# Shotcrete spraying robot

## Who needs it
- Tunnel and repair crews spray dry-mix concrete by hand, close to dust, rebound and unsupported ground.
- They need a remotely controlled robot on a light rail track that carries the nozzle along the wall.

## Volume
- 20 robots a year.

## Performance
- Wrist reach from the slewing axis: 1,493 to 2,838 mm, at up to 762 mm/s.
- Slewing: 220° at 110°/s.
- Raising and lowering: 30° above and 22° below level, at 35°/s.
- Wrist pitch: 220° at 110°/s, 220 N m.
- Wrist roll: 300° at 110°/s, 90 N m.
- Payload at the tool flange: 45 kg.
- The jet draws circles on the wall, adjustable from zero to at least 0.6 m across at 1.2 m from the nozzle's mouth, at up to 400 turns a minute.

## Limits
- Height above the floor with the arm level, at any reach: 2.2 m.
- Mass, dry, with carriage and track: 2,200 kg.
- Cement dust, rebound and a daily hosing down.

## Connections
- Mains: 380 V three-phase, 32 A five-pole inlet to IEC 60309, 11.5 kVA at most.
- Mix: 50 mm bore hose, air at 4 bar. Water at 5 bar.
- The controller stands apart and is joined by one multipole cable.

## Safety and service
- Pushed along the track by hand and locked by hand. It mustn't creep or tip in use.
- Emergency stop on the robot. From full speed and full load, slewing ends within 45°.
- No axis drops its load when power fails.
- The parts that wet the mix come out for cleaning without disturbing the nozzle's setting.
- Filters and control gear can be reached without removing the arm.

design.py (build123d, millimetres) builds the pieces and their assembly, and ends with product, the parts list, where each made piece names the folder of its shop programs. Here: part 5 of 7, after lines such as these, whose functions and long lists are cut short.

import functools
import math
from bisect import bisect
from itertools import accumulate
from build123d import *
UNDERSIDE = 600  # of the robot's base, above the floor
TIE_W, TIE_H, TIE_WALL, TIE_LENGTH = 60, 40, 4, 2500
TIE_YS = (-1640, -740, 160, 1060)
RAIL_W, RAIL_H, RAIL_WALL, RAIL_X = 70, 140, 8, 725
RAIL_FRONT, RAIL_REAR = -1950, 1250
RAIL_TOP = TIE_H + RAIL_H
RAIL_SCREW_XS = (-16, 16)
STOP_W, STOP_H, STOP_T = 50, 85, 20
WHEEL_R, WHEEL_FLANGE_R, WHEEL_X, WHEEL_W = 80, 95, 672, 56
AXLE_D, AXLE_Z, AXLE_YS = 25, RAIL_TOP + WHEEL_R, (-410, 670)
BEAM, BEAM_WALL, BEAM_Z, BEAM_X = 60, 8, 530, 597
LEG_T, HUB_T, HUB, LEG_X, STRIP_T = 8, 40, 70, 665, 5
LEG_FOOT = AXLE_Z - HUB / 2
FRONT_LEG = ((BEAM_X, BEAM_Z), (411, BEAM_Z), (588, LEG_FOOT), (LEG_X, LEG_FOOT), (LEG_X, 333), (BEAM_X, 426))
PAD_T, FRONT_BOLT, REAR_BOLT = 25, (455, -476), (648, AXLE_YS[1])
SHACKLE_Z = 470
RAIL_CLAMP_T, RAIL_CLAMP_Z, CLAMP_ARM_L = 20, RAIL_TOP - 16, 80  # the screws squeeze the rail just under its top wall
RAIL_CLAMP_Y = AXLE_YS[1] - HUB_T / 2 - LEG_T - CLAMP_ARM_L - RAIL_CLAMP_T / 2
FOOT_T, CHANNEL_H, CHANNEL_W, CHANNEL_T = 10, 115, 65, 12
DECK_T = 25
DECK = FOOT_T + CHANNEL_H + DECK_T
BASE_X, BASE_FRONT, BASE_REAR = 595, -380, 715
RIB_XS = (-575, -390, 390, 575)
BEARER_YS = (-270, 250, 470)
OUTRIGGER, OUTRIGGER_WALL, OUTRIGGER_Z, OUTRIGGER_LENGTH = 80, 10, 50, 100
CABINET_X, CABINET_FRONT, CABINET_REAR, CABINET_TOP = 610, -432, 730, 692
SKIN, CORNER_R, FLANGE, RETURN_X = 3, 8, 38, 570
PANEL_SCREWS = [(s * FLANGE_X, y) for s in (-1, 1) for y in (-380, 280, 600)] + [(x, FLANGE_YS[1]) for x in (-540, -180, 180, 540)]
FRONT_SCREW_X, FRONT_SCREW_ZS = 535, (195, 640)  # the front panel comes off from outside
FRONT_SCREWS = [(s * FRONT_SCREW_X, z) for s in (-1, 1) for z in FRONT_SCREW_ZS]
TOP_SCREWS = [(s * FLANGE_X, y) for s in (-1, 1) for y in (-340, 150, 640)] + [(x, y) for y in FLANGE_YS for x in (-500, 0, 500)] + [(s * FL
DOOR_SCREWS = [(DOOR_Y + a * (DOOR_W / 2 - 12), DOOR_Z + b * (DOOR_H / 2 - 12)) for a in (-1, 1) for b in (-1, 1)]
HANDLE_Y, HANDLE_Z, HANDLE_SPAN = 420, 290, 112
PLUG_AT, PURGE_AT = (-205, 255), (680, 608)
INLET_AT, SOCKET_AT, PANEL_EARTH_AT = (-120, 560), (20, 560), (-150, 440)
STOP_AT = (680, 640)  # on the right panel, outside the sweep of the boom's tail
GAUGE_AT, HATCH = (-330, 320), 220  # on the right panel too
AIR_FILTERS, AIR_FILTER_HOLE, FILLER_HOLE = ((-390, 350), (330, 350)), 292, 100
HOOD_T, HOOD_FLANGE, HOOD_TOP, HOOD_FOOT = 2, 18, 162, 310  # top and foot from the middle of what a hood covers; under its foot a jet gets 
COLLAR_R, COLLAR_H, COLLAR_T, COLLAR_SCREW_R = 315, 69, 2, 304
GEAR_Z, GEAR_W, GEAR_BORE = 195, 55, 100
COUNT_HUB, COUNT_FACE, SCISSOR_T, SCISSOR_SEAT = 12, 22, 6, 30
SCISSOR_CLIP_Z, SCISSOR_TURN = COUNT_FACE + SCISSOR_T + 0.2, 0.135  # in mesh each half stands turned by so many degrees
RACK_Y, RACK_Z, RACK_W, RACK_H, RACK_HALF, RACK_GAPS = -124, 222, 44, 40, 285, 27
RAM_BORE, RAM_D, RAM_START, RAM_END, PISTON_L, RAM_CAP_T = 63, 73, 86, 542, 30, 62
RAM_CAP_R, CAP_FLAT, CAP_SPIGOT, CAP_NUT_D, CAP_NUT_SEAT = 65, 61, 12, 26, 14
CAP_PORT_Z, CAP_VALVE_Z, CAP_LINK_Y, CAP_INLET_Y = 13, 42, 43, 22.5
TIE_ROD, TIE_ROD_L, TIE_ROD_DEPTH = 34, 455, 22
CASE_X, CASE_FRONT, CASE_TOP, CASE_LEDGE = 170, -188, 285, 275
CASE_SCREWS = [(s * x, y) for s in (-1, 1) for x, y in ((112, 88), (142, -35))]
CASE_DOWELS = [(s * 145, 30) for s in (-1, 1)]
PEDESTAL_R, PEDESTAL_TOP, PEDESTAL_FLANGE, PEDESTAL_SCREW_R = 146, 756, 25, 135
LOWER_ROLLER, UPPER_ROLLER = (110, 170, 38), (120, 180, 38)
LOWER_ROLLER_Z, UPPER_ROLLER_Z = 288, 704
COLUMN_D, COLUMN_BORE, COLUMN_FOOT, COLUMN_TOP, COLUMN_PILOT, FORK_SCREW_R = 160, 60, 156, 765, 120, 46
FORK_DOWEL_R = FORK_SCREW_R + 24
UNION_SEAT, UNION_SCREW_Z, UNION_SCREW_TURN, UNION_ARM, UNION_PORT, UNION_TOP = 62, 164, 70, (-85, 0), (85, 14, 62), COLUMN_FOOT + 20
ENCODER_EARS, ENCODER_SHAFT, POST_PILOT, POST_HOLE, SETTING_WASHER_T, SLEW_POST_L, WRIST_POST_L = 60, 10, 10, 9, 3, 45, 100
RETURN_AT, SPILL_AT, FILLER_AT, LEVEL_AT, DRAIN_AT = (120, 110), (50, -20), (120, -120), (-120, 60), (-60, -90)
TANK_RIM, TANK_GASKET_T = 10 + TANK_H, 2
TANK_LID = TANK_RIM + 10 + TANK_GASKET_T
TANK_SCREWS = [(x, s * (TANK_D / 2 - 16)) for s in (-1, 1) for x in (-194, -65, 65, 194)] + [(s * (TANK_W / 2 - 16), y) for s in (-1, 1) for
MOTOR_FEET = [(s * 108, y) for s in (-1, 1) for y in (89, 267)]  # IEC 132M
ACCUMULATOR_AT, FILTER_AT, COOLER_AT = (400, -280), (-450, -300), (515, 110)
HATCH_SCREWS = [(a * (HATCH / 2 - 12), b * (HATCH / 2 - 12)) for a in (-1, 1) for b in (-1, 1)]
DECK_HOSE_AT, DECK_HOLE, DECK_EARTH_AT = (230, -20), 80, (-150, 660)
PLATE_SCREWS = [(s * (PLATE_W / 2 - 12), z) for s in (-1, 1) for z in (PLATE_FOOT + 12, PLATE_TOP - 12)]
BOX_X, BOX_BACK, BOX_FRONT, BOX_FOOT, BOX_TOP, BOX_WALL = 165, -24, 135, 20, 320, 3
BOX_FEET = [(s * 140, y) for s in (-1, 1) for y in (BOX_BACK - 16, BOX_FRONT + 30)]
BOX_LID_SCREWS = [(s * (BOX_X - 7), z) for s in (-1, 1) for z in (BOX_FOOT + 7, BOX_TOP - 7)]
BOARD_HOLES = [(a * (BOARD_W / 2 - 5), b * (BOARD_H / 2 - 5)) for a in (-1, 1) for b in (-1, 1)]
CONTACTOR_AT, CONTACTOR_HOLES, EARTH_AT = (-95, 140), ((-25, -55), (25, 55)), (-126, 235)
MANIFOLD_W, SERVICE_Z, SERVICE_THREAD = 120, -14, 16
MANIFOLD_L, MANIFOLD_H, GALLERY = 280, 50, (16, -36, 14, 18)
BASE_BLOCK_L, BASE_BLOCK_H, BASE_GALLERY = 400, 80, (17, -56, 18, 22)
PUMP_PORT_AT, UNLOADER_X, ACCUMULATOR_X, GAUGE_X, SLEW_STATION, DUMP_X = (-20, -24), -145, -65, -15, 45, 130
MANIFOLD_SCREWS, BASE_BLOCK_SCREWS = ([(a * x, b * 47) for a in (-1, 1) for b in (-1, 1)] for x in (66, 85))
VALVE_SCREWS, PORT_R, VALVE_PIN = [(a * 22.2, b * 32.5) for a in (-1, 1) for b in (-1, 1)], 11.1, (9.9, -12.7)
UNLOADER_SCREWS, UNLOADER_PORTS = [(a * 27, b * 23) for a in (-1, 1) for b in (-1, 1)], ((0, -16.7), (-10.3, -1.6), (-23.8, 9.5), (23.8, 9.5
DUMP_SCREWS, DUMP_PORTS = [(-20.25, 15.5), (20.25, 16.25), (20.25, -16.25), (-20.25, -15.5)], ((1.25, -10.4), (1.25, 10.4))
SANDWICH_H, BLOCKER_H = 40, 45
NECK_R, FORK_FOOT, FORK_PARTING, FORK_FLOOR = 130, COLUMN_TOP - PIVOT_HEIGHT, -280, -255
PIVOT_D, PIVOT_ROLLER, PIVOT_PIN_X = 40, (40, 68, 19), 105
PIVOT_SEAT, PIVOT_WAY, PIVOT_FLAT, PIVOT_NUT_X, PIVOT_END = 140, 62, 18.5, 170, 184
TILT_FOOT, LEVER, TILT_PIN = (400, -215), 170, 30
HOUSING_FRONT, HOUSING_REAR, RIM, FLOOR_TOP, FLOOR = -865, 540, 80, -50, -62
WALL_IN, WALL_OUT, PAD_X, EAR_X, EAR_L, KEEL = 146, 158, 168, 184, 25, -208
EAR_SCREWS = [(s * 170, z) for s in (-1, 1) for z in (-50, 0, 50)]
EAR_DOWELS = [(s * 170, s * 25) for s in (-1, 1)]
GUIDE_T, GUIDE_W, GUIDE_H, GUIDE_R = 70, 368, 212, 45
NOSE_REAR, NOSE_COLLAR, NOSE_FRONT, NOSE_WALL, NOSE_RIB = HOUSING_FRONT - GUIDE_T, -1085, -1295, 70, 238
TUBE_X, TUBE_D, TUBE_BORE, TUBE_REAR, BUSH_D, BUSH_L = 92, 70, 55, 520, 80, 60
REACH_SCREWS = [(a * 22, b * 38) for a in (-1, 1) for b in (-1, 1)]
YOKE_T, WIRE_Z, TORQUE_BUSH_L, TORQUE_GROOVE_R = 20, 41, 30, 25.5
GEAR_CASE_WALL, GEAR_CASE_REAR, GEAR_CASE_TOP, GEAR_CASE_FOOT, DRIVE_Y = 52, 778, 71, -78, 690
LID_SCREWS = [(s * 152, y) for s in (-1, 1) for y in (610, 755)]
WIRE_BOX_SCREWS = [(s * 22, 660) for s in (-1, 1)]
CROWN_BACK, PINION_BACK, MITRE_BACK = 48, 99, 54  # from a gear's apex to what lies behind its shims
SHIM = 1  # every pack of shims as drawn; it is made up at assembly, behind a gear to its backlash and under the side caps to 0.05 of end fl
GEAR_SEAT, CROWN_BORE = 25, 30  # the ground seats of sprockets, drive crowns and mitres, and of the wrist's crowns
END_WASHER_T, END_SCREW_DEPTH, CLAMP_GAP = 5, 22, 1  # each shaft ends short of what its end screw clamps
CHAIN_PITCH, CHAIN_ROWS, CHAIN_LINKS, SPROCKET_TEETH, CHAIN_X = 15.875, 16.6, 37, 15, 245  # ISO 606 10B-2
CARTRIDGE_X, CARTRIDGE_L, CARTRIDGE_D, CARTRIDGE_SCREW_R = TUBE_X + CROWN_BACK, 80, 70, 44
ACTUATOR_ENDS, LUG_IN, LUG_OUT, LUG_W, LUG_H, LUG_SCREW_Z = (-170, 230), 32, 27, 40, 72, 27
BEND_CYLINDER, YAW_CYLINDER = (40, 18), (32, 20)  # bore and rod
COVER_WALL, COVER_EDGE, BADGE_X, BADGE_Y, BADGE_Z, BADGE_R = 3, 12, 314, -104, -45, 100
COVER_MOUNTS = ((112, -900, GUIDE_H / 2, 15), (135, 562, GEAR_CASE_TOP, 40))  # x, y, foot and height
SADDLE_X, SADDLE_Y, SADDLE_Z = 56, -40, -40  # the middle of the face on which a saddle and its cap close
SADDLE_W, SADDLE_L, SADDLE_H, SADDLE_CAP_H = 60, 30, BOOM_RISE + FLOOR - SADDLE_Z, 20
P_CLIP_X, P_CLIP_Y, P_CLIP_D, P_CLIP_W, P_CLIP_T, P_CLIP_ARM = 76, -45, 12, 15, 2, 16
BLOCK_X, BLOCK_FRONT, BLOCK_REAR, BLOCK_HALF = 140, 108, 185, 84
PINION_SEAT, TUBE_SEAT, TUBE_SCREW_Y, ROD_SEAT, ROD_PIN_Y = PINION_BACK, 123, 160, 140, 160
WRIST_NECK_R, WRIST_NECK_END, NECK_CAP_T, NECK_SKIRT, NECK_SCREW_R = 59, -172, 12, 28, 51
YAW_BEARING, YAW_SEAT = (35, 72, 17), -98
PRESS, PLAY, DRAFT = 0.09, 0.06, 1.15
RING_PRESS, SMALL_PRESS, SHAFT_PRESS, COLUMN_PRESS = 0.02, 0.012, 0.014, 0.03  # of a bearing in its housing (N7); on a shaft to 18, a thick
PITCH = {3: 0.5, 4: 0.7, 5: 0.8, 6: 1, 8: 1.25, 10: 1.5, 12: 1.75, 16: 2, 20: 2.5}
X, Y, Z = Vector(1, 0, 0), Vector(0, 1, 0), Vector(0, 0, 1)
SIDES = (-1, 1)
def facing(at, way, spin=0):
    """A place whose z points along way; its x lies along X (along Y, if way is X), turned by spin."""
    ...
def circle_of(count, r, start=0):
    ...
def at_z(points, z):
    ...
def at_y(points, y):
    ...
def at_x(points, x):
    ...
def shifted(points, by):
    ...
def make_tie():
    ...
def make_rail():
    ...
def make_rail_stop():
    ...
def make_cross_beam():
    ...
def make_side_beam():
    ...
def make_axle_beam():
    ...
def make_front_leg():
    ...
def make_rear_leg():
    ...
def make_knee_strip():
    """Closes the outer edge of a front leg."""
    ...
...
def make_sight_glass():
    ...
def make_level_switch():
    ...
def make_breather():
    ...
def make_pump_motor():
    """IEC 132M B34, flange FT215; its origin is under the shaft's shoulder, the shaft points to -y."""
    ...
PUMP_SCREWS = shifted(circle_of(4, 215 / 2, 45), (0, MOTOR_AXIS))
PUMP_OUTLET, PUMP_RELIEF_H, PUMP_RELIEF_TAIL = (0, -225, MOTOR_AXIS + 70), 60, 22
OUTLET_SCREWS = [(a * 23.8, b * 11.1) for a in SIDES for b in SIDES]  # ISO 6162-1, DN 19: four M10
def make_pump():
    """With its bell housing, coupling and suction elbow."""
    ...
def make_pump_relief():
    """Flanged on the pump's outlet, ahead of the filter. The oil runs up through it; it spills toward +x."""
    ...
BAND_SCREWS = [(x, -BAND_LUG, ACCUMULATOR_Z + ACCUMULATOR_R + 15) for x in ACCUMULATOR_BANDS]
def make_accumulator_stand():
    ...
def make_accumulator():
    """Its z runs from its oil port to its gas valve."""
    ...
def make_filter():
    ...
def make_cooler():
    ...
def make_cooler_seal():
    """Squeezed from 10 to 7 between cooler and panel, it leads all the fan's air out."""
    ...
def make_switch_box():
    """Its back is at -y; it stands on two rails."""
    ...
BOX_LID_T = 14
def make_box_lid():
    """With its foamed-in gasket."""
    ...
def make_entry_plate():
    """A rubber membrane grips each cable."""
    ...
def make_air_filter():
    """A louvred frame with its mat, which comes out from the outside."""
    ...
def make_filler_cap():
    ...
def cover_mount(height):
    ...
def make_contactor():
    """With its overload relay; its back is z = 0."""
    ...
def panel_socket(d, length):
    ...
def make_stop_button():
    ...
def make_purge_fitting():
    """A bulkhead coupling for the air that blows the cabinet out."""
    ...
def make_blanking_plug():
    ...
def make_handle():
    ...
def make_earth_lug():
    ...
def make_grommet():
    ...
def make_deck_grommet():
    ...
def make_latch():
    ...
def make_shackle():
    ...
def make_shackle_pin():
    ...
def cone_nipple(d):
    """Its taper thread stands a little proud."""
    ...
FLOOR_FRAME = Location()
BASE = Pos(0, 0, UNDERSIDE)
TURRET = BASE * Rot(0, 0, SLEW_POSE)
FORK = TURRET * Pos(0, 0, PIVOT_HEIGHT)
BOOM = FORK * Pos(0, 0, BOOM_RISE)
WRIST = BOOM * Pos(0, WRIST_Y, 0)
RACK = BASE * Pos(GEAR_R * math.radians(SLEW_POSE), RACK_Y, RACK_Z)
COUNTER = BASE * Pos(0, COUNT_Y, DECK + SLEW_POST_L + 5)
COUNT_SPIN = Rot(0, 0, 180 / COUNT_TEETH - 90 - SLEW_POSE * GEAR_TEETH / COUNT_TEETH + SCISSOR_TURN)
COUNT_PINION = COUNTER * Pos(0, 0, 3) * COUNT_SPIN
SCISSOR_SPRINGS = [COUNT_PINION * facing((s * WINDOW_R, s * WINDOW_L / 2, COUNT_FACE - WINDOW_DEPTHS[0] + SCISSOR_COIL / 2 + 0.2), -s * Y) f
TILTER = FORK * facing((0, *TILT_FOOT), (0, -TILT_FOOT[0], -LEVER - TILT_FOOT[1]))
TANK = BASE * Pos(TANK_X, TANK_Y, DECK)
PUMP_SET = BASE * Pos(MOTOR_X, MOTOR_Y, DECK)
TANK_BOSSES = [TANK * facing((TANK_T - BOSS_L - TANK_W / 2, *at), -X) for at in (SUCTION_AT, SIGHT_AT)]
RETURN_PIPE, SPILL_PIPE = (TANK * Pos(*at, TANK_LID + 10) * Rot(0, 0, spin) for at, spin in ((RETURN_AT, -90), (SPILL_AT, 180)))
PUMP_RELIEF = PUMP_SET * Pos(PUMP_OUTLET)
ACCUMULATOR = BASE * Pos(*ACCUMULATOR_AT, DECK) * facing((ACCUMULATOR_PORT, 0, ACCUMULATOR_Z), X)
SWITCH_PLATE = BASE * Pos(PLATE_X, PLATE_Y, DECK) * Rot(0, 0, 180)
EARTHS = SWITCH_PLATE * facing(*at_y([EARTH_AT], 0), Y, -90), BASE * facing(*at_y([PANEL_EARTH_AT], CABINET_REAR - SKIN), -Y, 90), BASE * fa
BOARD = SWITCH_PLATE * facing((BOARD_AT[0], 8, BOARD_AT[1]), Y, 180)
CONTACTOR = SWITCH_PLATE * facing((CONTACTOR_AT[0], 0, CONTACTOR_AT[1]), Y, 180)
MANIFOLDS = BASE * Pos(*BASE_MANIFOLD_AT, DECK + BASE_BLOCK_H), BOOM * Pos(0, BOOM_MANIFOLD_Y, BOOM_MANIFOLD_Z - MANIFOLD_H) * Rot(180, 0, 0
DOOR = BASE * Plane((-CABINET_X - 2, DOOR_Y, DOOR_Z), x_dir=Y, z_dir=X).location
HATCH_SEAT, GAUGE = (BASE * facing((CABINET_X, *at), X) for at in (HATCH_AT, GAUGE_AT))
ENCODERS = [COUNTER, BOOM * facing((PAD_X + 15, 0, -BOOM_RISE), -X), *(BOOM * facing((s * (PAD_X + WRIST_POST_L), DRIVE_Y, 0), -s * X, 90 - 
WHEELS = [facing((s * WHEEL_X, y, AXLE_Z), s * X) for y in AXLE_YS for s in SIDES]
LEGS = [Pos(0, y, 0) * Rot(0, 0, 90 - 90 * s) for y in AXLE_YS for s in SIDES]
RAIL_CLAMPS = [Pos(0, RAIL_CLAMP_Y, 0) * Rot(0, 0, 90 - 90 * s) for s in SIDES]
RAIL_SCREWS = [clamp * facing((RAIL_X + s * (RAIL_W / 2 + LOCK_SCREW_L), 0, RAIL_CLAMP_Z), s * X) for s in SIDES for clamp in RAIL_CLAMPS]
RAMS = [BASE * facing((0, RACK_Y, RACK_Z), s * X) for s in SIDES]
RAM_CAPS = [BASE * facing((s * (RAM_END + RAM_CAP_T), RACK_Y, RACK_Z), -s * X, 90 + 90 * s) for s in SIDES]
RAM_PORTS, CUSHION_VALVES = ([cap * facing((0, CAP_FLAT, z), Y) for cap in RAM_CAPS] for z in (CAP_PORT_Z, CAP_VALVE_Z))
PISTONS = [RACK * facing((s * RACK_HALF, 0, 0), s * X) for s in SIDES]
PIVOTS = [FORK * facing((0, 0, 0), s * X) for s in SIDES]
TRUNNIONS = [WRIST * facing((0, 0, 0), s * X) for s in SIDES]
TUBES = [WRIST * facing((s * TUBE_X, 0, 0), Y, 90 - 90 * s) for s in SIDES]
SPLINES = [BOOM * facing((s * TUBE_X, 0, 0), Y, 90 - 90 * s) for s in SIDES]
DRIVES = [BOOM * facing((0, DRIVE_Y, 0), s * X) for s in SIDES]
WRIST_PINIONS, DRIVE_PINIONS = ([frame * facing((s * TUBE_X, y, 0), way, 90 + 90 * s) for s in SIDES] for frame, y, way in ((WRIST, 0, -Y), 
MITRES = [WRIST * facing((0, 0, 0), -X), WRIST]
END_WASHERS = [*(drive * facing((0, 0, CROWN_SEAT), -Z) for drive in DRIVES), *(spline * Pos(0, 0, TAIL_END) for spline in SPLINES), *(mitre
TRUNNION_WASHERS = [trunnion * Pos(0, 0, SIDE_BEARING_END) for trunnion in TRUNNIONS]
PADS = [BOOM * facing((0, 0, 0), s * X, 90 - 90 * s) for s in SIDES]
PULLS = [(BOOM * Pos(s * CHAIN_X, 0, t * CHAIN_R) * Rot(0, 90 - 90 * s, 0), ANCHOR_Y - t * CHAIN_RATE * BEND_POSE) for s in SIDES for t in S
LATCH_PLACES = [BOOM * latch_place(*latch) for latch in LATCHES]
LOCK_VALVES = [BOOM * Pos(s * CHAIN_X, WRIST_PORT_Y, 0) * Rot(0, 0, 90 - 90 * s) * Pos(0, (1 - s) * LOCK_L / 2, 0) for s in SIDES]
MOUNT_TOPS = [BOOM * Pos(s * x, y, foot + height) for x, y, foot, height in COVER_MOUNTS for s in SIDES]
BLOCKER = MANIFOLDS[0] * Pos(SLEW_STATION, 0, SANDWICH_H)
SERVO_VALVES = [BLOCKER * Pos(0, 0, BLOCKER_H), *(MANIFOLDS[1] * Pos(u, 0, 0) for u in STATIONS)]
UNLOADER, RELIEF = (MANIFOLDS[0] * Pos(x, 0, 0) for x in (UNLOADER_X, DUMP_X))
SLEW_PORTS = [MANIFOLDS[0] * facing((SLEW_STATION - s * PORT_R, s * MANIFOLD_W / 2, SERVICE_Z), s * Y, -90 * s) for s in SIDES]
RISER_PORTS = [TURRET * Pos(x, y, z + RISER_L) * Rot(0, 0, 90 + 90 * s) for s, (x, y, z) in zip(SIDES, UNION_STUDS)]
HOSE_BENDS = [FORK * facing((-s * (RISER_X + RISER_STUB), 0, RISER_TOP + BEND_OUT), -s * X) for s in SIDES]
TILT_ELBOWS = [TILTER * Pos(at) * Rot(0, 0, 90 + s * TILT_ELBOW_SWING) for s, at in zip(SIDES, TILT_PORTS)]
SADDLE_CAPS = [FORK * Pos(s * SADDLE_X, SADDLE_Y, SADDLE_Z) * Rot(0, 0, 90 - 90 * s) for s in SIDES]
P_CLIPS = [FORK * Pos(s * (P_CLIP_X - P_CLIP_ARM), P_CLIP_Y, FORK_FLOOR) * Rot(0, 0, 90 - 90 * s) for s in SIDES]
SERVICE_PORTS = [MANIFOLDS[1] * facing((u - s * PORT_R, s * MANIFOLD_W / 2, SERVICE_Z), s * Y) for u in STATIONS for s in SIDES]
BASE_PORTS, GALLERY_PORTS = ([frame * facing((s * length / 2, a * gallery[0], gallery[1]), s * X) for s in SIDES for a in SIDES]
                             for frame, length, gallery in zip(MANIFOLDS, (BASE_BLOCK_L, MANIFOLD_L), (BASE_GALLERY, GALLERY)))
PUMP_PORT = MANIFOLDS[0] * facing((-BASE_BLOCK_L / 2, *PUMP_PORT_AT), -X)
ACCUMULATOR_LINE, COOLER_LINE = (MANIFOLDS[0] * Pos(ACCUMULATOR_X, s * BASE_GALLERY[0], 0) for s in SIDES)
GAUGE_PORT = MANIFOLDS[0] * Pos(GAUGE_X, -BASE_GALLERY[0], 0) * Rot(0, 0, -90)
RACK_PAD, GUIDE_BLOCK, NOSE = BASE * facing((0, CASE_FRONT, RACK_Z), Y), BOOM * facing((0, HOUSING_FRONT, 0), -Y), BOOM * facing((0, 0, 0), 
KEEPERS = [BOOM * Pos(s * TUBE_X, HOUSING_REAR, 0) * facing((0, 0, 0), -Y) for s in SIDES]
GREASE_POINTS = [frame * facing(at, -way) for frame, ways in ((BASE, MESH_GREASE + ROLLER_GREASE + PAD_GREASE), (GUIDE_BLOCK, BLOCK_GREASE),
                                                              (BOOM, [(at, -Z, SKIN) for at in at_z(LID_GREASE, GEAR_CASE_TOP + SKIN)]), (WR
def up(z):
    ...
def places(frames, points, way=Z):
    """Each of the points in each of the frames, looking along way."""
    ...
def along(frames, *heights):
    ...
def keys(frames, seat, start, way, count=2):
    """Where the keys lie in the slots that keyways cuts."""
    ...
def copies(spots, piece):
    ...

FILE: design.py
# ---- Words of the product's list
def named(text):
    """"Tie 1-3, Deck" stands for Tie-1, Tie-2, Tie-3 and Deck-1; a group keeps its name."""
    names = []
    for item in text.split(", "):
        piece, _, numbers = item.rpartition(" ") if item[-1].isdigit() and item[0] != "@" else (item, "", "1")
        first, _, last = numbers.partition("-")
        names += [item] if item[0] == "@" else [f"{piece}-{k}" for k in range(int(first), int(last or first) + 1)]
    return names


def point(frame, *at):
    return [round(v, 3) for v in (frame * Pos(*at)).position]


def toward(frame, way):
    return [round(v, 6) for v in (frame * Pos(Vector(way))).position - frame.position]


def made(text, material, finish):
    return {name: {"folder": name.lower().replace(" ", "_"), "material": material, "finish": finish} for name in text.split(", ")}


def bought(text, name, **more):
    return {piece: {"bought": name, **more} for piece in text.split(", ")}


def standard(norm, sizes, finish="blackened steel"):
    return {piece: {"bought": f"{norm} {size}", "finish": finish} for size, text in sizes.items() for piece in text.split(", ")}


def unit(name, finish, material, grams):
    """A bought unit; grams gives its pieces and their masses."""
    return {piece: {"bought": name, "finish": finish, "material": material, "grams": mass} for piece, mass in grams.items()}

def bearing(piece, name, grams):
    return unit(name, "steel", "bearing steel 100Cr6", {f"{piece} inner": round(0.4 * grams), f"{piece} outer": round(0.6 * grams)})


def hardened_pins(norm, sizes):
    return {piece: listed for (d, length), name in sizes.items()
            for piece, listed in unit(f"hardened dowel pin {norm} {d} x {length}, p6", "steel", "bearing steel 100Cr6", {name: round(0.00617 * d * d * length, 1)}).items()}


def threads(male, d, points, way, length, pitch=None):
    return [{"male": male, "d": d, "pitch": pitch or PITCH[d], "from": list(p), "to": list(Vector(p) + way * length)} for p in points]


def joined(how, *pairs):
    """Each pair is two lists of copies; the shorter one is dealt out evenly over the longer."""
    out = []
    for a, b in (map(named, pair) for pair in pairs):
        count = max(len(a), len(b))
        out += [[a[k * len(a) // count], b[k * len(b) // count], how] for k in range(count)]
    return out


def put(text, way=Z, travel=300, frame=FLOOR_FRAME):
    return [{"put": named(text), "from": toward(frame, way), "travel": travel}]


def each(text, way=Z, travel=300, frame=FLOOR_FRAME):
    """One step for each item of the text."""
    return [step for item in text.split(", ") for step in put(item, way, travel, frame)]


def moved(text, frame, *moves):
    return [{"put": named(text), "path": [toward(frame, move) for move in moves]}]


def in_place(text, how):
    return [{"put": [name], "in_place": how} for name in named(text)]


def aside(name, *steps):
    return [{"group": name, "steps": sum(steps, [])}]


def run(piece, k, count):
    """The k-th run of count copies of a piece, counting from 1."""
    return f"{piece} {count * (k - 1) + 1}-{count * k}"


def fit(piece, k, way, travel=100, frame=FLOOR_FRAME):
    """Both rings of a bearing in one step."""
    return put(f"{piece} inner {k}, {piece} outer {k}", way, travel, frame)


def hinge(name, on, frame, at, axis, **more):
    return {"name": name, "type": "hinge", "on": on, "moves": name, "at": point(frame, *at), "axis": toward(frame, axis), **more}


def slide(name, on, frame, at, axis, **more):
    return {**hinge(name, on, frame, at, axis, **more), "type": "slide"}


def couple(follows, drive, pair, **more):
    return {"follows": follows, "drive": drive, "between": named(pair), **more}


def on(body, frame, *spots):
    """Points of a cable's way, each (x, y, z) or (x, y, z, direction)."""
    return [(body, Vector(point(frame, *spot[:3])), Vector(toward(frame, spot[3])) if len(spot) > 3 else None) for spot in spots]


def backward(spots):
    return [(body, at, way and -way) for body, at, way in spots[::-1]]


def cable(d, *stretches, finish="black rubber"):
    spots = sum(stretches, [])
    ways = [way or (at - spots[max(k - 1, 0)][1]).normalized() + (spots[k + 1][1] - at).normalized() for k, (_, at, way) in enumerate(spots)]
    return {"d": d, "finish": finish, "through": [[body, [round(v, 1) for v in at], [round(v, 3) for v in way.normalized()]] for (body, at, _), way in zip(spots, ways)]}


def coil(x, y, z, r, turns, rise):
    """Spare cable that lies in turns."""
    return [(x + u * (1 + 0.1 * math.sin(k)), y + v, z + rise * k / 6) for k, (u, v) in enumerate(circle_of(6, r, 90) * turns)]


if __name__ == "__main__":
    b6205, b6204, b6005 = rings(25, 52, 15, 0.42), rings(*SPLINE_BEARING), rings(25, 47, 12, 0.48)
    b6006, b6207, b3206 = rings(30, 55, 13, 0.5), rings(*YAW_BEARING, 0.45), rings(30, 62, TUBE_SEAT - PINION_SEAT, 0.45)
    lower_roller, upper_roller, pivot_roller = (taper_rings(*sizes) for sizes in (LOWER_ROLLER, UPPER_ROLLER, PIVOT_ROLLER))
    m5_rivet_nut, crank_bearing, key = rivet_nut(5), rings(*CRANK_BEARING, 0.3), gear_key()
    wheel_seats, drive_seats = along(WHEELS, 0, WHEEL_W - 15), along(DRIVES, CARTRIDGE_X, CARTRIDGE_X + CARTRIDGE_L - 15)
    spline_seats, cross_seats = along(SPLINES, HOUSING_REAR, SPLINE_SEAT - SPLINE_BEARING[2]), along(TRUNNIONS[1:], CROSS_SEATS[0], CROSS_SEATS[1] - 12)
    yaw_seats = along([WRIST], WRIST_NECK_END, YAW_SEAT - YAW_BEARING[2])
    leg_faces = [facing((0, y, 0), -Y) for y in (-HUB_T / 2, HUB_T / 2 + LEG_T)]
    assembly = Compound(children=[
        *copies(places(FLOOR_FRAME, [(0, y, TIE_H / 2) for y in TIE_YS]), make_tie()),  # Tie
        *copies(places(FLOOR_FRAME, [(s * RAIL_X, 0, TIE_H + RAIL_H / 2) for s in SIDES]), make_rail()),  # Rail
        *copies(places(FLOOR_FRAME, [(s * RAIL_X, y, RAIL_TOP) for s in SIDES for y in (RAIL_FRONT + 15 + STOP_T, RAIL_REAR - 15)], -Y), make_rail_stop()),  # Rail stop
        *copies(places(FLOOR_FRAME, [(s * RAIL_X + x, y, TIE_H - TIE_WALL) for s in SIDES for y in TIE_YS for x in RAIL_SCREW_XS], -Z), cap_screw(8, 12)),  # Rail screw
        *copies(places(FLOOR_FRAME, [(0, y, BEAM_Z + BEAM / 2) for y in AXLE_YS]), make_cross_beam()),  # Cross beam
        *copies([Pos(s * (BEAM_X - BEAM / 2), sum(AXLE_YS) / 2, BEAM_Z + BEAM / 2) * Rot(0, 0, 90) for s in SIDES], make_side_beam()),  # Side beam
        Pos(0, AXLE_YS[1], AXLE_Z) * make_axle_beam(),  # Axle beam-1
        *copies([leg * face for leg in LEGS[:2] for face in leg_faces], make_front_leg()),  # Front leg
        *copies([leg * face for leg in LEGS[2:] for face in leg_faces], make_rear_leg()),  # Rear leg
        *copies(LEGS[:2], make_knee_strip()),  # Knee strip
        *copies([leg * Pos(FRONT_LEG[2][0], 0, LEG_FOOT) * Rot(0, -LEG_SLOPE, 0) * Pos(2, 0, -STRIP_T) for leg in LEGS[:2]], make_inner_strip()),  # Inner strip
        *copies([leg * Pos(LEG_X, 0, LEG_FOOT + HUB) * Rot(0, -90, 0) for leg in LEGS[2:]], make_rear_strip()),  # Rear strip
        *copies([leg * Pos(LEG_X, 0, AXLE_Z) for leg in LEGS], make_axle_hub()),  # Axle hub
        *copies(places(FLOOR_FRAME, [(s * FRONT_BOLT[0], FRONT_BOLT[1], UNDERSIDE - PAD_T) for s in SIDES]), make_front_pad()),  # Front pad
        *copies([leg * Pos(REAR_BOLT[0], 0, UNDERSIDE - PAD_T) for leg in LEGS[2:]], make_rear_pad()),  # Rear pad
        facing((-7.5, AXLE_YS[0], SHACKLE_Z), X) * make_tow_lug(),  # Tow lug-1
        Pos(0, AXLE_YS[0], SHACKLE_Z - 1) * make_shackle(),  # Shackle-1
        facing((0, AXLE_YS[0], SHACKLE_Z - 1), X) * make_shackle_pin(),  # Shackle pin-1
        *copies([Pos(s * (LEG_X - BEAM / 2), RAIL_CLAMP_Y + (RAIL_CLAMP_T + CLAMP_ARM_L) / 2, AXLE_Z) * Rot(0, 0, 90) for s in SIDES], make_clamp_arm()),  # Clamp arm
        *copies(places(RAIL_CLAMPS, [(0, RAIL_CLAMP_T / 2, 0)], -Y), make_rail_clamp()),  # Rail clamp
        *copies(RAIL_SCREWS, make_locking_screw()),  # Locking screw
        *copies(WHEELS, make_wheel()),  # Wheel
        *copies(wheel_seats, b6205[0]),  # Wheel bearing inner
        *copies(wheel_seats, b6205[1]),  # Wheel bearing outer
        *copies(along(WHEELS, LEG_X - WHEEL_X), make_axle()),  # Axle
        *copies(places(WHEELS, [(0, 0, 0)], -Z), make_axle_spacer()),  # Axle spacer
        *copies(along(WHEELS, WHEEL_W), make_wheel_cap()),  # Wheel cap
        *copies(places(LEGS, [(LEG_X - HUB / 2, 0, AXLE_Z - 30)]), dowel(8, 60)),  # Axle pin
        BASE * Pos(0, BASE_FRONT, FOOT_T + CHANNEL_H / 2) * Rot(0, 0, 180) * (end_channel := make_end_channel()),  # End channel-1
        BASE * Pos(0, BASE_REAR - CHANNEL_W, FOOT_T + CHANNEL_H / 2) * end_channel,  # End channel-2
        *copies([BASE * Pos(s * BASE_X, (BASE_FRONT + BASE_REAR - CHANNEL_W) / 2, FOOT_T + CHANNEL_H / 2) * Rot(0, 0, 90 * s) for s in SIDES], make_side_channel()),  # Side channel
        *copies(places(BASE, [(0, y, FOOT_T + CHANNEL_H / 2) for y in BEARER_YS]), make_bearer()),  # Bearer
        *copies([BASE * Plane((x + 6, BASE_FRONT - CHANNEL_T, FOOT_T + CHANNEL_T), x_dir=-Y, z_dir=-X).location for x in RIB_XS], make_rib()),  # Rib
        *copies(places(BASE, [(s * FRONT_BOLT[0], FRONT_BOLT[1], 0) for s in SIDES]), make_foot()),  # Foot
        *copies([BASE * Pos(s * BASE_X, REAR_BOLT[1], OUTRIGGER_Z + OUTRIGGER / 2) * Rot(0, 0, -90 * s) for s in SIDES], make_outrigger()),  # Outrigger
        *copies(places(BASE, [(s * REAR_BOLT[0], REAR_BOLT[1], 0) for s in SIDES]), make_foot_spacer()),  # Foot spacer
        *copies(places(BASE, [(s * REAR_BOLT[0], REAR_BOLT[1], OUTRIGGER_Z + OUTRIGGER_WALL) for s in SIDES]), make_crush_sleeve()),  # Crush sleeve
        *copies(places(BASE, [(s * FRONT_BOLT[0], FRONT_BOLT[1], FOOT_T) for s in SIDES]), hex_bolt(20, 60)),  # Front bolt
        *copies(places(BASE, [(s * x, y, -PAD_T) for x, y in (FRONT_BOLT, REAR_BOLT) for s in SIDES], -Z), hex_nut(20, 30, 18)),  # Base nut
        *copies(places(BASE, [(s * REAR_BOLT[0], REAR_BOLT[1], OUTRIGGER_Z + OUTRIGGER) for s in SIDES]), hex_bolt(20, 180)),  # Rear bolt
        BASE * up(DECK) * make_deck(),  # Deck-1
        BASE * Pos(*DECK_HOSE_AT, DECK) * make_deck_grommet(),  # Deck grommet-1
        BASE * make_left_panel(),  # Left panel-1
        BASE * make_right_panel(),  # Right panel-1
        BASE * facing((CABINET_X, COOLER_AT[1], DECK + 200), X) * make_cooler_hood(),  # Cooler hood-1
        BASE * make_front_panel(),  # Front panel-1
        BASE * make_rear_panel(),  # Rear panel-1
        BASE * up(CABINET_TOP) * make_front_top(),  # Front top-1
        BASE * up(CABINET_TOP) * make_rear_top(),  # Rear top-1
        *copies(places(BASE, at_z(TOP_SCREWS, CABINET_TOP - SKIN)), m5_rivet_nut),  # Top nut
        *copies(places(BASE, at_x(DOOR_SCREWS, -CABINET_X), -X), m5_rivet_nut),  # Door nut
        *copies(places(HATCH_SEAT, at_z(HATCH_SCREWS, 0)), m5_rivet_nut),  # Hatch nut
        *copies([BASE * facing((s * FRONT_SCREW_X, CABINET_FRONT + SKIN, sum(FRONT_SCREW_ZS) / 2), Y, 90 - 90 * s) for s in SIDES], make_panel_strip()),  # Panel strip
        *copies(places(BASE, at_y(FRONT_SCREWS, CABINET_FRONT + SKIN), -Y), m5_rivet_nut),  # Front panel nut
        *copies(places(BASE, at_y(SOCKET_SCREWS, CABINET_REAR), Y), m5_rivet_nut),  # Socket nut
        *copies(places(BASE, at_y(AIR_FILTER_SCREWS, CABINET_REAR), Y), m5_rivet_nut),  # Filter nut
        *copies(places(BASE, at_z(COLLAR_SCREWS, CABINET_TOP)), m5_rivet_nut),  # Collar nut
        *copies(places(BASE, at_z(PANEL_SCREWS, DECK + SKIN)), cap_screw(6, 16)),  # Panel screw
        *copies(places(BASE, at_y(FRONT_SCREWS, CABINET_FRONT), -Y), button_screw(5, 20)),  # Front panel screw
        *copies(places(BASE, at_z(TOP_SCREWS, CABINET_TOP)), button_screw(5, 16)),  # Top screw
        DOOR * make_door(),  # Door-1
        *copies(places(BASE, at_x(DOOR_SCREWS, -CABINET_X - 2), -X), button_screw(5, 16)),  # Door screw
        HATCH_SEAT * make_hatch(),  # Hatch-1
        *copies(places(HATCH_SEAT, at_z(HATCH_SCREWS, 2)), button_screw(5, 16)),  # Hatch screw
        BASE * facing((-CABINET_X - 2, HANDLE_Y, HANDLE_Z), -X) * make_handle(),  # Handle-1
        *copies(places(BASE, [(-CABINET_X, HANDLE_Y, HANDLE_Z + s * HANDLE_SPAN / 2) for s in SIDES], X), button_screw(5, 10)),  # Handle screw
        BASE * facing((0, CABINET_FRONT, 588), -Y) * make_label(),  # Label-1
        BASE * facing((-CABINET_X, -270, 643), -X) * make_rating_plate(),  # Rating plate-1
        BASE * facing((-CABINET_X, *PLUG_AT), -X) * make_blanking_plug(),  # Blanking plug-1
        BASE * facing((-CABINET_X, *PURGE_AT), -X) * make_purge_fitting(),  # Purge fitting-1
        BASE * facing((CABINET_X, *STOP_AT), X) * make_stop_button(),  # Stop button-1
        GAUGE * make_gauge(),  # Gauge-1
        *copies([BASE * facing((SKIN - CABINET_X, *PURGE_AT), X), *places(BASE, at_x([STOP_AT, GAUGE_AT], CABINET_X - SKIN), -X)], hex_nut(22, 27, 6)),  # Panel nut
        BASE * facing(at_y([INLET_AT], CABINET_REAR)[0], Y) * panel_socket(66, 70),  # Mains inlet-1
        BASE * facing(at_y([SOCKET_AT], CABINET_REAR)[0], Y) * panel_socket(58, 40),  # Control socket-1
        *copies(places(BASE, at_y(SOCKET_SCREWS, CABINET_REAR + 6), Y), cap_screw(5, 20)),  # Socket screw
        *copies(places(BASE, at_y(AIR_FILTERS, CABINET_REAR), Y), make_air_filter()),  # Air filter
        *copies([BASE * facing((x, CABINET_REAR + 6, z), Y, 180) for x, z in AIR_FILTERS], make_filter_hood()),  # Filter hood
        *copies(places(BASE, at_y(AIR_FILTER_SCREWS, CABINET_REAR + 6 + HOOD_T), Y), cap_screw(5, 20)),  # Filter screw
        TANK * Pos(*FILLER_AT, CABINET_TOP - DECK) * make_filler_cap(),  # Filler cap-1
        BASE * facing((0, 0, CABINET_TOP + COLLAR_H), -Z) * make_collar(),  # Collar-1
        *copies(places(BASE, at_z(COLLAR_SCREWS, CABINET_TOP + COLLAR_T)), button_screw(5, 16)),  # Collar screw
        BASE * make_slew_case(),  # Slew case-1
        *copies(places(BASE, at_z(CASE_SCREWS, DECK - DECK_T), -Z), cap_screw(16, 50)),  # Case screw
        *copies(places(BASE, at_z(CASE_DOWELS, DECK - 20)), dowel(12, 36)),  # Case dowel
        BASE * make_pedestal(),  # Pedestal-1
        *copies(places(BASE, at_z(PEDESTAL_SCREWS, CASE_TOP + PEDESTAL_FLANGE)), cap_screw(12, 40)),  # Pedestal screw
        *copies(places(BASE, at_z(PEDESTAL_DOWELS, CASE_TOP - 14)), dowel(10, 36)),  # Pedestal dowel
        BASE * facing((0, 0, LOWER_ROLLER_Z + LOWER_ROLLER[2]), -Z) * lower_roller[0],  # Lower roller inner-1
        BASE * facing((0, 0, LOWER_ROLLER_Z + LOWER_ROLLER[2]), -Z) * lower_roller[1],  # Lower roller outer-1
        BASE * up(UPPER_ROLLER_Z) * upper_roller[0],  # Upper roller inner-1
        BASE * up(UPPER_ROLLER_Z) * upper_roller[1],  # Upper roller outer-1
        BASE * facing((0, 0, PEDESTAL_TOP), -Z) * lip_seal(COLUMN_D, UPPER_ROLLER[1], 10),  # Column seal-1
        TURRET * make_column(),  # Column-1
        TURRET * up(GEAR_Z) * make_slew_gear(),  # Slew gear-1
        *copies([TURRET * Rot(0, 0, a) for a in (0, 180)], parallel_key(COLUMN_KEY, GEAR_BORE / 2 - KEY_DEPTH, KEY_H)),  # Slew key
        TURRET * facing((0, 0, GEAR_Z), -Z) * lock_nut(90, 120, 16),  # Column nut-1
        BASE * make_union_body(),  # Union body-1
        TURRET * make_union_stem(),  # Union stem-1
        *copies(places(TURRET, UNION_STUDS), make_riser_pipe()),  # Riser pipe
        TURRET * facing(UNION_WAY * ((UNION_SEAT - PLAY) / 2 + 12) + Z * UNION_SCREW_Z, UNION_WAY) * set_screw(8, 12),  # Union set screw-1
        BASE * facing((*UNION_ARM, UNION_HEAD - 10), -Z) * cap_screw(8, 35),  # Union screw-1
        RACK * make_rack(),  # Rack-1
        *copies(PISTONS, make_ram_piston()),  # Ram piston
        *copies(along(PISTONS, PISTON_SEAT), sleeve(18, 12.7, 1.5, 0.2)),  # Piston seal
        *copies(along(PISTONS, PISTON_SEAT + 1.5), cap_screw(12, 45)),  # Piston screw
        *copies(along(PISTONS, PISTON_RING) + along(RAM_CAPS, CAP_RING), sleeve(RAM_BORE - 0.02, 2 * RING_ROOT, BACKUP_T, 0.1)),  # Back-up ring
        *copies(along(PISTONS, PISTON_RING + (RING_GROOVE + BACKUP_T) / 2) + along(RAM_CAPS, CAP_RING + (RING_GROOVE + BACKUP_T) / 2), o_ring(RING_ROOT, 3.5)),  # Ram ring
        *copies(along(RAMS, RAM_START), make_ram_barrel()),  # Ram barrel
        *copies(RAM_CAPS, make_ram_cap()),  # Ram cap
        *copies(CUSHION_VALVES, make_cushion_valve()),  # Cushion valve
        *copies(places(RAM_CAPS, [(0, CAP_LINK_Y, RAM_CAP_T)]), set_screw(10, 8)),  # Link plug
        *copies([q for s in SIDES for q in places(BASE, at_x(TIE_RODS, s * (CASE_X - TIE_ROD_DEPTH + TIE_ROD_L)), s * X)], threaded_rod(12, TIE_ROD_L)),  # Tie rod
        *copies([q for s in SIDES for q in places(BASE, at_x(TIE_RODS, s * (RAM_END + RAM_CAP_T - CAP_NUT_SEAT)), s * X)], hex_nut(12, 18, 10.8)),  # Tie rod nut
        RACK_PAD * make_rack_pad(),  # Rack pad-1
        *copies(places(BASE, [(s * 27, CASE_FRONT - 8, RACK_Z) for s in SIDES], -Y), cap_screw(8, 20)),  # Pad screw
        COUNTER * make_encoder(),  # Encoder-1
        COUNTER * (encoder_shaft := make_encoder_shaft()),  # Encoder shaft-1
        *copies(ENCODERS[1:], make_axis_encoder()),  # Axis encoder
        *copies(ENCODERS[1:], encoder_shaft),  # Axis encoder shaft
        COUNT_PINION * make_count_pinion(),  # Count pinion-1
        *copies(SCISSOR_SPRINGS, make_scissor_spring()),  # Scissor spring
        COUNT_PINION * up(COUNT_FACE) * Rot(0, 0, -2 * SCISSOR_TURN) * make_scissor_half(),  # Scissor half-1
        COUNT_PINION * up(SCISSOR_CLIP_Z) * circlip(),  # Scissor clip-1
        COUNTER * up(9) * COUNT_SPIN * facing((ENCODER_SHAFT / 2 + 8, 0, 0), X) * set_screw(4, 8),  # Pinion set screw-1
        *copies(places(BASE, at_z(SLEW_POSTS, DECK)), make_slew_encoder_post()),  # Slew encoder post
        *copies(places(COUNTER, [(s * ENCODER_EARS, 0, 0) for s in SIDES]), cap_screw(6, 16)),  # Slew encoder screw
        *copies(places(BASE, at_z(SLEW_POSTS, DECK - DECK_T), -Z), sleeve(17, 6.4, SETTING_WASHER_T, 0.2)),  # Setting washer
        *copies(places(BASE, at_z(SLEW_POSTS, DECK - DECK_T - SETTING_WASHER_T), -Z), cap_screw(6, 40)),  # Setting screw
        TANK * make_tank_floor(),  # Tank floor-1
        TANK * up(10) * make_tank_wall(),  # Tank wall-1
        TANK * up(10) * make_tank_port_wall(),  # Tank port wall-1
        TANK * facing((0, 0, 10), X) * make_tank_baffle(),  # Tank baffle-1
        *copies(TANK_BOSSES, make_tank_boss()),  # Tank boss
        TANK * up(TANK_RIM) * make_tank_rim(),  # Tank rim-1
        TANK * up(TANK_RIM + 10) * make_tank_gasket(),  # Tank gasket-1
        TANK * up(TANK_LID) * make_tank_lid(),  # Tank lid-1
        *copies(places(TANK, at_z(TANK_SCREWS, TANK_LID + 10)), cap_screw(8, 25)),  # Tank screw
        TANK_BOSSES[0] * make_strainer(),  # Strainer-1
        TANK_BOSSES[1] * make_sight_glass(),  # Sight glass-1
        *copies([RETURN_PIPE, SPILL_PIPE], make_return_pipe()),  # Tank pipe
        TANK * Pos(*FILLER_AT, TANK_LID + 10) * make_breather(),  # Breather-1
        TANK * Pos(*LEVEL_AT, TANK_LID + 10) * make_level_switch(),  # Level switch-1
        TANK * facing((*DRAIN_AT, 0), -Z) * (main_plug := port_plug(22)),  # Drain plug-1
        PUMP_SET * make_pump_motor(),  # Pump motor-1
        PUMP_SET * make_pump(),  # Pump-1
        *copies(places(PUMP_SET, at_y(PUMP_SCREWS, -14), -Y), cap_screw(12, 30)),  # Pump screw
        PUMP_RELIEF * make_pump_relief(),  # Pump relief-1
        *copies(places(PUMP_RELIEF, at_z(OUTLET_SCREWS, PUMP_RELIEF_H)), cap_screw(10, 80)),  # Pump relief screw
        BASE * Pos(*ACCUMULATOR_AT, DECK) * make_accumulator_stand(),  # Accumulator stand-1
        ACCUMULATOR * make_accumulator(),  # Accumulator-1
        *copies(places(BASE * Pos(*ACCUMULATOR_AT, DECK), BAND_SCREWS, -Y), cap_screw(8, 30)),  # Band screw
        BASE * Pos(*FILTER_AT, DECK) * make_filter(),  # Filter-1
        BASE * Pos(*COOLER_AT, DECK) * make_cooler(),  # Cooler-1
        BASE * Pos(*COOLER_AT, DECK) * make_cooler_seal(),  # Cooler seal-1

        *copies(places(BASE, [(*q, DECK + h) for q, h in zip(UNIT_FEET, [10] * 12 + [6] * 4)]), cap_screw(10, 25)),  # Unit screw
        *copies(places(PUMP_SET, at_z(MOTOR_FEET, -DECK_T), -Z), cap_screw(10, 55)),  # Motor screw
        *copies(places(PUMP_SET, at_z(MOTOR_FEET, 16)), hex_nut(10, 16, 8.4)),  # Motor nut
        SWITCH_PLATE * make_switch_box(),  # Switch box-1
        SWITCH_PLATE * make_box_lid(),  # Box lid-1
        SWITCH_PLATE * make_entry_plate(),  # Entry plate-1
        *copies(places(SWITCH_PLATE, at_y(BOX_LID_SCREWS, BOX_FRONT + BOX_LID_T), Y), cap_screw(4, 25)),  # Box lid screw
        *copies(places(SWITCH_PLATE, at_z(BOX_FEET, 6)), cap_screw(8, 25)),  # Box screw
        SWITCH_PLATE * make_switch_plate(),  # Switch plate-1
        *copies(places(SWITCH_PLATE, at_y(PLATE_SCREWS, 0), Y), cap_screw(6, 12)),  # Plate screw
        *copies(EARTHS, sleeve(11, 6.4, 0.7, 0.1)),  # Earth lock washer
        *copies(along(EARTHS, 0.7), make_earth_lug()),  # Earth lug
        *copies(places(EARTHS[:2], [(0, 0, -SKIN)], -Z) + along(EARTHS[2:], 1.7), cap_screw(6, 12)),  # Earth stud
        *copies(along(EARTHS[:2], 1.7), hex_nut(6, 10, 5.2)),  # Earth nut
        *copies(places(SWITCH_PLATE, at_y(shifted(CONTACTOR_HOLES, CONTACTOR_AT), 0), Y), m5_rivet_nut),  # Contactor nut
        CONTACTOR * make_contactor(),  # Contactor-1
        *copies(places(SWITCH_PLATE, at_y(shifted(CONTACTOR_HOLES, CONTACTOR_AT), 8), Y), cap_screw(5, 20)),  # Contactor screw
        BOARD * make_junction_board(),  # Junction board-1
        *copies(places(BOARD, at_z(BOARD_HOLES, -8)), sleeve(6, 3.2, 8, 0.2)),  # Board spacer
        *copies(places(BOARD, at_z(BOARD_HOLES, 1.6)), cap_screw(3, 16)),  # Board screw
        MANIFOLDS[0] * make_base_manifold(),  # Base manifold-1
        MANIFOLDS[1] * make_manifold(),  # Manifold-1
        *copies(places(MANIFOLDS[0], at_z(BASE_BLOCK_SCREWS, 0)), cap_screw(8, 100)),  # Base manifold screw
        *copies(places(MANIFOLDS[1], at_z(MANIFOLD_SCREWS, 0)), cap_screw(8, 65)),  # Manifold screw
        *copies(SERVO_VALVES[:2] + SERVO_VALVES[4:], make_servo_valve()),  # Servo valve
        *copies(SERVO_VALVES[2:4], make_servo_valve()),  # Wrist servo valve
        BLOCKER * make_blocking_valve(),  # Blocking valve-1
        BLOCKER * up(-SANDWICH_H) * make_cross_relief(),  # Cross relief-1
        UNLOADER * make_unloading_valve(),  # Unloading valve-1
        RELIEF * make_relief_valve(),  # Relief valve-1
        RELIEF * up(SANDWICH_H) * make_dump_valve(),  # Dump valve-1
        GAUGE_PORT * bent_nipple(SERVICE_THREAD, 5, BEND_OUT, BEND_ASIDE),  # Gauge nipple-1
        *copies(places(SERVO_VALVES[0], at_z(VALVE_SCREWS, VALVE_H)), cap_screw(8, 140)),  # Slew valve screw
        *copies(places(SERVO_VALVES[1:], at_z(VALVE_SCREWS, VALVE_H)), cap_screw(8, 55)),  # Valve screw
        *copies(places(UNLOADER, at_z(UNLOADER_SCREWS, UNLOADER_H)), cap_screw(6, 60)),  # Unloader screw
        *copies(places(RELIEF, at_z(DUMP_SCREWS, SANDWICH_H + DUMP_H)), cap_screw(5, 90)),  # Dump screw
        *copies(SERVICE_PORTS + RAM_PORTS, nipple(SERVICE_THREAD, 10, NIPPLE_L)),  # Hose nipple
        *copies(SLEW_PORTS + TILT_ELBOWS, bent_nipple(SERVICE_THREAD, 10, BEND_OUT, BEND_ASIDE)),  # Bent nipple
        *copies(RISER_PORTS, make_riser_elbow()),  # Riser elbow
        *copies(HOSE_BENDS, make_hose_bend()),  # Hose bend
        *copies(P_CLIPS, make_p_clip()),  # Lead clip
        *copies(along(P_CLIPS, P_CLIP_T), cap_screw(6, 12)),  # Lead clip screw
        *copies([cap * Rot(180, 0, 0) for cap in SADDLE_CAPS], make_hose_saddle()),  # Hose saddle
        *copies(SADDLE_CAPS, make_saddle_cap()),  # Saddle cap
        *copies(places(FORK, at_z(SADDLE_SCREWS, SADDLE_Z - SADDLE_CAP_H), -Z), cap_screw(6, 130)),  # Saddle screw
        MANIFOLDS[0] * facing((UNLOADER_X + UNLOADER_PORTS[1][0], -MANIFOLD_W / 2, BASE_GALLERY[1]), -Y) * port_plug(SERVICE_THREAD),  # Port plug-1
        *copies([PUMP_PORT, ACCUMULATOR_LINE, COOLER_LINE, *BASE_PORTS[2:]], nipple(22, 16, NIPPLE_L)),  # Main nipple
        *copies(BASE_PORTS[:2], main_plug),  # Main plug
        *copies(GALLERY_PORTS[:2], nipple(GALLERY[3], 12, NIPPLE_L)),  # Gallery nipple
        *copies(GALLERY_PORTS[2:], port_plug(GALLERY[3])),  # Gallery plug
        *copies(GREASE_POINTS, cone_nipple(6)),  # Cone nipple
        *copies([NOSE * facing(at, -way) for at, way, _ in NOSE_GREASE], cone_nipple(8)),  # Nose nipple
        FORK * make_fork(),  # Fork-1
        *copies(places(FORK, at_z(circle_of(8, FORK_SCREW_R, 22.5), FORK_FLOOR)), cap_screw(12, 80)),  # Fork screw
        FORK * Pos(FORK_DOWEL_R, 0, FORK_FOOT - 12) * dowel(10, 24),  # Fork dowel-1
        PIVOTS[1] * Rot(0, 0, -90) * make_pivot_pin(),  # Pivot pin-1
        PIVOTS[0] * up(PIVOT_HEAD) * make_pivot_collar(),  # Pivot collar-1
        PIVOTS[0] * up(PIVOT_NUT_X) * lock_nut(PIVOT_D, 58, 11),  # Tilt nut-1
        *copies(places(FORK, [(s * PIVOT_PIN_X, PIVOT_FLAT + 30, 0) for s in SIDES], Y), set_screw(10, 30)),  # Keeper screw
        *copies(along(PIVOTS, PIVOT_SEAT - 9), lip_seal(PIVOT_D, PIVOT_WAY, 7)),  # Inner pivot seal
        *copies(places(PIVOTS, [(0, 0, PAD_X)], -Z), lip_seal(50, PIVOT_ROLLER[1], 8)),  # Outer pivot seal
        PIVOTS[1] * facing((ENCODER_SHAFT / 2 + 20, 0, PAD_X + 4), X) * set_screw(4, 20),  # Pivot set screw-1
        *copies(along(PIVOTS, PIVOT_SEAT), pivot_roller[0]),  # Pivot roller inner
        *copies(along(PIVOTS, PIVOT_SEAT), pivot_roller[1]),  # Pivot roller outer
        *copies(places(FORK, [(s * PIVOT_PIN_X, TILT_FOOT[0], TILT_FOOT[1] - 27) for s in SIDES]), dowel(8, 60)),  # Keeper pin
        *copies([FORK * facing((0, *TILT_FOOT), s * X) for s in SIDES], make_trunnion_pin()),  # Trunnion pin
        TILTER * make_tilt_barrel(),  # Tilt barrel-1
        *copies([FORK * facing((s * 52, *TILT_FOOT), s * X) for s in SIDES], tilt_bush(30)),  # Trunnion bush
        TILTER * up(TILT_LENGTH) * make_tilt_rod(),  # Tilt rod-1
        FORK * facing((0, 0, -LEVER), X) * make_clevis_pin(),  # Clevis pin-1
        FORK * facing((45.25, 0, -LEVER), X) * circlip(),  # Clevis clip-1
        FORK * facing((-20, 0, -LEVER), X) * tilt_bush(40),  # Lever bush-1
        BOOM * make_boom_housing(),  # Boom housing-1
        GUIDE_BLOCK * make_guide_block(),  # Guide block-1
        NOSE * make_nose(),  # Nose-1
        *copies(places(GUIDE_BLOCK, at_z(EAR_DOWELS, -15)), dowel(10, GUIDE_T + 30)),  # Nose dowel
        *copies(places(BOOM, at_y(EAR_DOWELS, HOUSING_REAR - 20), Y), dowel(10, 36)),  # Gear case dowel
        *copies(places(BOOM, at_y(EAR_SCREWS, HOUSING_FRONT + EAR_L), Y), cap_screw(10, 120)),  # Nose screw
        *copies(places(BOOM, [(s * TUBE_X, y, 0) for y in (HOUSING_FRONT - GUIDE_T + BUSH_L, NOSE_FRONT + BUSH_L + 4) for s in SIDES], -Y), make_guide_bush()),  # Guide bush
        *copies(places(BOOM, [(s * TUBE_X, NOSE_FRONT, 0) for s in SIDES], Y), lip_seal(TUBE_D, BUSH_D, 7)),  # Scraper
        BOOM * make_reach_barrel(),  # Reach barrel-1
        BOOM * make_reach_rod(),  # Reach rod-1
        *copies(places(BOOM, at_y(REACH_SCREWS, NOSE_FRONT + 11), -Y), cap_screw(10, 80)),  # Reach screw
        WRIST * Pos(0, ROD_PIN_Y, -30) * dowel(10, 60),  # Rod pin-1
        *copies(along(TUBES, TUBE_SEAT), make_sliding_tube()),  # Sliding tube
        *copies(places(TUBES, [(BLOCK_X - TUBE_X, 0, TUBE_SCREW_Y)], X), sleeve(25, 10.5, 4, 0.3)),  # Tube washer
        *copies(places(TUBES, [(BLOCK_X - TUBE_X + 4, 0, TUBE_SCREW_Y)], X), hex_bolt(10, 25)),  # Tube bolt
        BOOM * facing((0, TUBE_REAR, 0), -Y) * make_yoke(),  # Yoke-1
        *copies(places(BOOM, [(s * TUBE_X, TUBE_REAR - YOKE_T / 2, TORQUE_GROOVE_R + 25) for s in SIDES]), set_screw(10, 25)),  # Yoke screw
        *copies(along(TUBES, TORQUE_FRONT), make_torque_tube()),  # Torque tube
        *copies(along(SPLINES, TUBE_REAR - TORQUE_BUSH_L), make_torque_bush()),  # Torque bush
        *copies(along(SPLINES, TORQUE_REAR), make_spline_nut()),  # Spline nut
        *copies([q * facing(way * NUT_PIN_R + Z * (TORQUE_REAR - NUT_PIN), way) for q in SPLINES for way in NUT_PINS], dowel(5, 8)),  # Nut pin
        *copies(SPLINES, make_spline_shaft()),  # Spline shaft
        BOOM * make_gear_case(),  # Gear case-1
        *copies(along(SPLINES, SPLINE_END - SPLINE_BUSH[2]), sleeve(SPLINE_BUSH[0] + 2 * RING_PRESS, *SPLINE_BUSH[1:], 0.2)),  # Spline bush
        *copies(places(BOOM, at_y(EAR_SCREWS, HOUSING_REAR - EAR_L), -Y), cap_screw(10, 45)),  # Gear case screw
        BOOM * up(GEAR_CASE_TOP) * make_gear_lid(),  # Gear lid-1
        BOOM * Pos(*LID_CABLE[:2], GEAR_CASE_TOP) * make_grommet(),  # Grommet-1
        *copies(places(BOOM, at_z(LID_SCREWS, GEAR_CASE_TOP + SKIN)), button_screw(6, 12)),  # Lid screw
        BOOM * make_wire_encoder(),  # Wire encoder-1
        *copies(places(BOOM, at_z(WIRE_BOX_SCREWS, GEAR_CASE_TOP + SKIN)), button_screw(5, 10)),  # Wire encoder screw
        *copies(spline_seats, b6204[0]),  # Spline bearing inner
        *copies(spline_seats, b6204[1]),  # Spline bearing outer
        *copies(along(SPLINES, HOUSING_REAR + SPLINE_BEARING[2]), make_spline_spacer()),  # Spline spacer
        *copies(along(SPLINES, HOUSING_REAR + SPLINE_BEARING[2]), make_bearing_spacer()),  # Bearing spacer
        *copies(along(SPLINES, SPLINE_SEAT), make_pinion_spacer()),  # Pinion spacer
        *copies(along(SPLINES, PINION_FOOT - SHIM), shims(20, 28)),  # Pinion shim
        *copies(along(SPLINES, DRIVE_Y - PINION_TOE), sleeve(22, SPLINE_TAIL + 0.1, TOE_RING_T, 0.1)),  # Toe ring
        *copies(along(SPLINES, DRIVE_Y - PINION_TOE + TOE_RING_T), make_tail_sleeve()),  # Tail sleeve
        *copies(KEEPERS, make_bearing_keeper()),  # Bearing keeper
        *copies(places(KEEPERS, at_z(KEEPER_SCREWS, 4)), cap_screw(6, 16)),  # Bearing keeper screw
        *copies(DRIVE_PINIONS, make_pinion()),  # Pinion
        *copies([BOOM * facing((s * TUBE_X, DRIVE_Y, 0), -s * X, 180) for s in SIDES], make_drive_crown()),  # Drive crown
        *copies(along(DRIVES, CARTRIDGE_X), make_cartridge()),  # Cartridge
        *copies(places(DRIVES, at_z(circle_of(4, CARTRIDGE_SCREW_R, 45), PAD_X + 10)), cap_screw(8, 25)),  # Cartridge screw
        *copies(drive_seats, b6205[0]),  # Drive bearing inner
        *copies(drive_seats, b6205[1]),  # Drive bearing outer
        *copies(DRIVES, make_sprocket_shaft()),  # Sprocket shaft
        *copies(along(DRIVES, CARTRIDGE_X + 15), make_drive_spacer()),  # Drive spacer
        *copies(along(DRIVES, CARTRIDGE_X - SHIM) + along(MITRES, -MITRE_BACK), shims(GEAR_SEAT, 35)),  # Gear shim
        *copies(keys(DRIVES, GEAR_SEAT, *DRIVE_KEYS[0]) + keys(DRIVES, GEAR_SEAT, *DRIVE_KEYS[1]), key),  # Drive key
        *copies(END_WASHERS, make_end_washer()),  # End washer
        *copies(along(END_WASHERS + TRUNNION_WASHERS, END_WASHER_T), flat_screw(8, 25)),  # End screw
        *copies(places(DRIVES, [(0, ENCODER_SHAFT / 2 + 12, SHAFT_SCREW_X)], Y), set_screw(4, 12)),  # Shaft set screw
        *copies(along(DRIVES, CHAIN_X), make_sprocket()),  # Sprocket
        *copies([pad * Pos(s * y, 0, PAD_X) for pad, s in zip(PADS, SIDES) for y in ACTUATOR_ENDS], make_cylinder_seat()),  # Cylinder seat
        *copies([frame for frame, _ in PULLS[:2]], make_wrist_barrel()),  # Wrist barrel
        *copies([frame for frame, _ in PULLS[2:]], pull_barrel(*YAW_CYLINDER)),  # Yaw barrel
        *copies([frame * Pos(0, y, 0) for frame, y in PULLS[:2]], make_wrist_rod()),  # Wrist rod
        *copies([frame * Pos(0, y, 0) for frame, y in PULLS[2:]], pull_rod(*YAW_CYLINDER)),  # Yaw rod
        *copies(LOCK_VALVES, make_lock_valve()),  # Lock valve
        *copies(places([frame for frame, _ in PULLS], [(0, WRIST_PORT_Y - LOCK_L, 0)], -Y), make_banjo_bolt()),  # Banjo bolt
        *copies([q for s in SIDES for q in places(BOOM, at_x(SEAT_SCREWS, s * (CHAIN_X + LUG_OUT)), s * X)], cap_screw(10, 120)),  # Barrel screw
        *copies(places(ENCODERS[1], [(s * ENCODER_EARS, 0, 0) for s in SIDES]), make_tilt_encoder_post()),  # Tilt encoder post
        *copies(places(ENCODERS[1], ENCODER_SCREWS, -Z), cap_screw(6, 30)),  # Tilt encoder screw
        *copies(places(ENCODERS[2:], [(s * ENCODER_EARS, 0, 0) for s in SIDES]), make_wrist_encoder_post()),  # Wrist encoder post
        *copies(places(ENCODERS[2:], ENCODER_SCREWS, -Z), cap_screw(6, 120)),  # Wrist encoder screw
        BOOM * make_left_cover(),  # Left cover-1
        BOOM * right_cover(),  # Right cover-1
        BOOM * make_seam_strip(),  # Seam strip-1
        *copies(along(MOUNT_TOPS[:2], -COVER_MOUNTS[0][3]), cover_mount(COVER_MOUNTS[0][3])),  # Front mount
        *copies(along(MOUNT_TOPS[2:], -COVER_MOUNTS[1][3]), cover_mount(COVER_MOUNTS[1][3])),  # Rear mount
        *copies(along(MOUNT_TOPS, COVER_WALL + 0.3), button_screw(6, 10)),  # Mount screw
        *copies([q for s in SIDES for q in places(BOOM, at_x(COVER_POSTS, 0), s * X)], make_cover_post()),  # Cover post
        *copies([pad * Pos(s * BADGE_Y, BADGE_Z, BADGE_X) for pad, s in zip(PADS, SIDES)], make_badge()),  # Badge
        *copies([q for s in SIDES for q in places(BOOM, at_x(COVER_POSTS, s * (BADGE_X + 2)), s * X)], button_screw(6, 16)),  # Cover screw
        *copies(LATCH_PLACES, make_latch()),  # Latch
        *copies(places(LATCH_PLACES, [(s * LATCH_SCREW_X, 0, 2) for s in SIDES]), button_screw(4, 16)),  # Latch screw
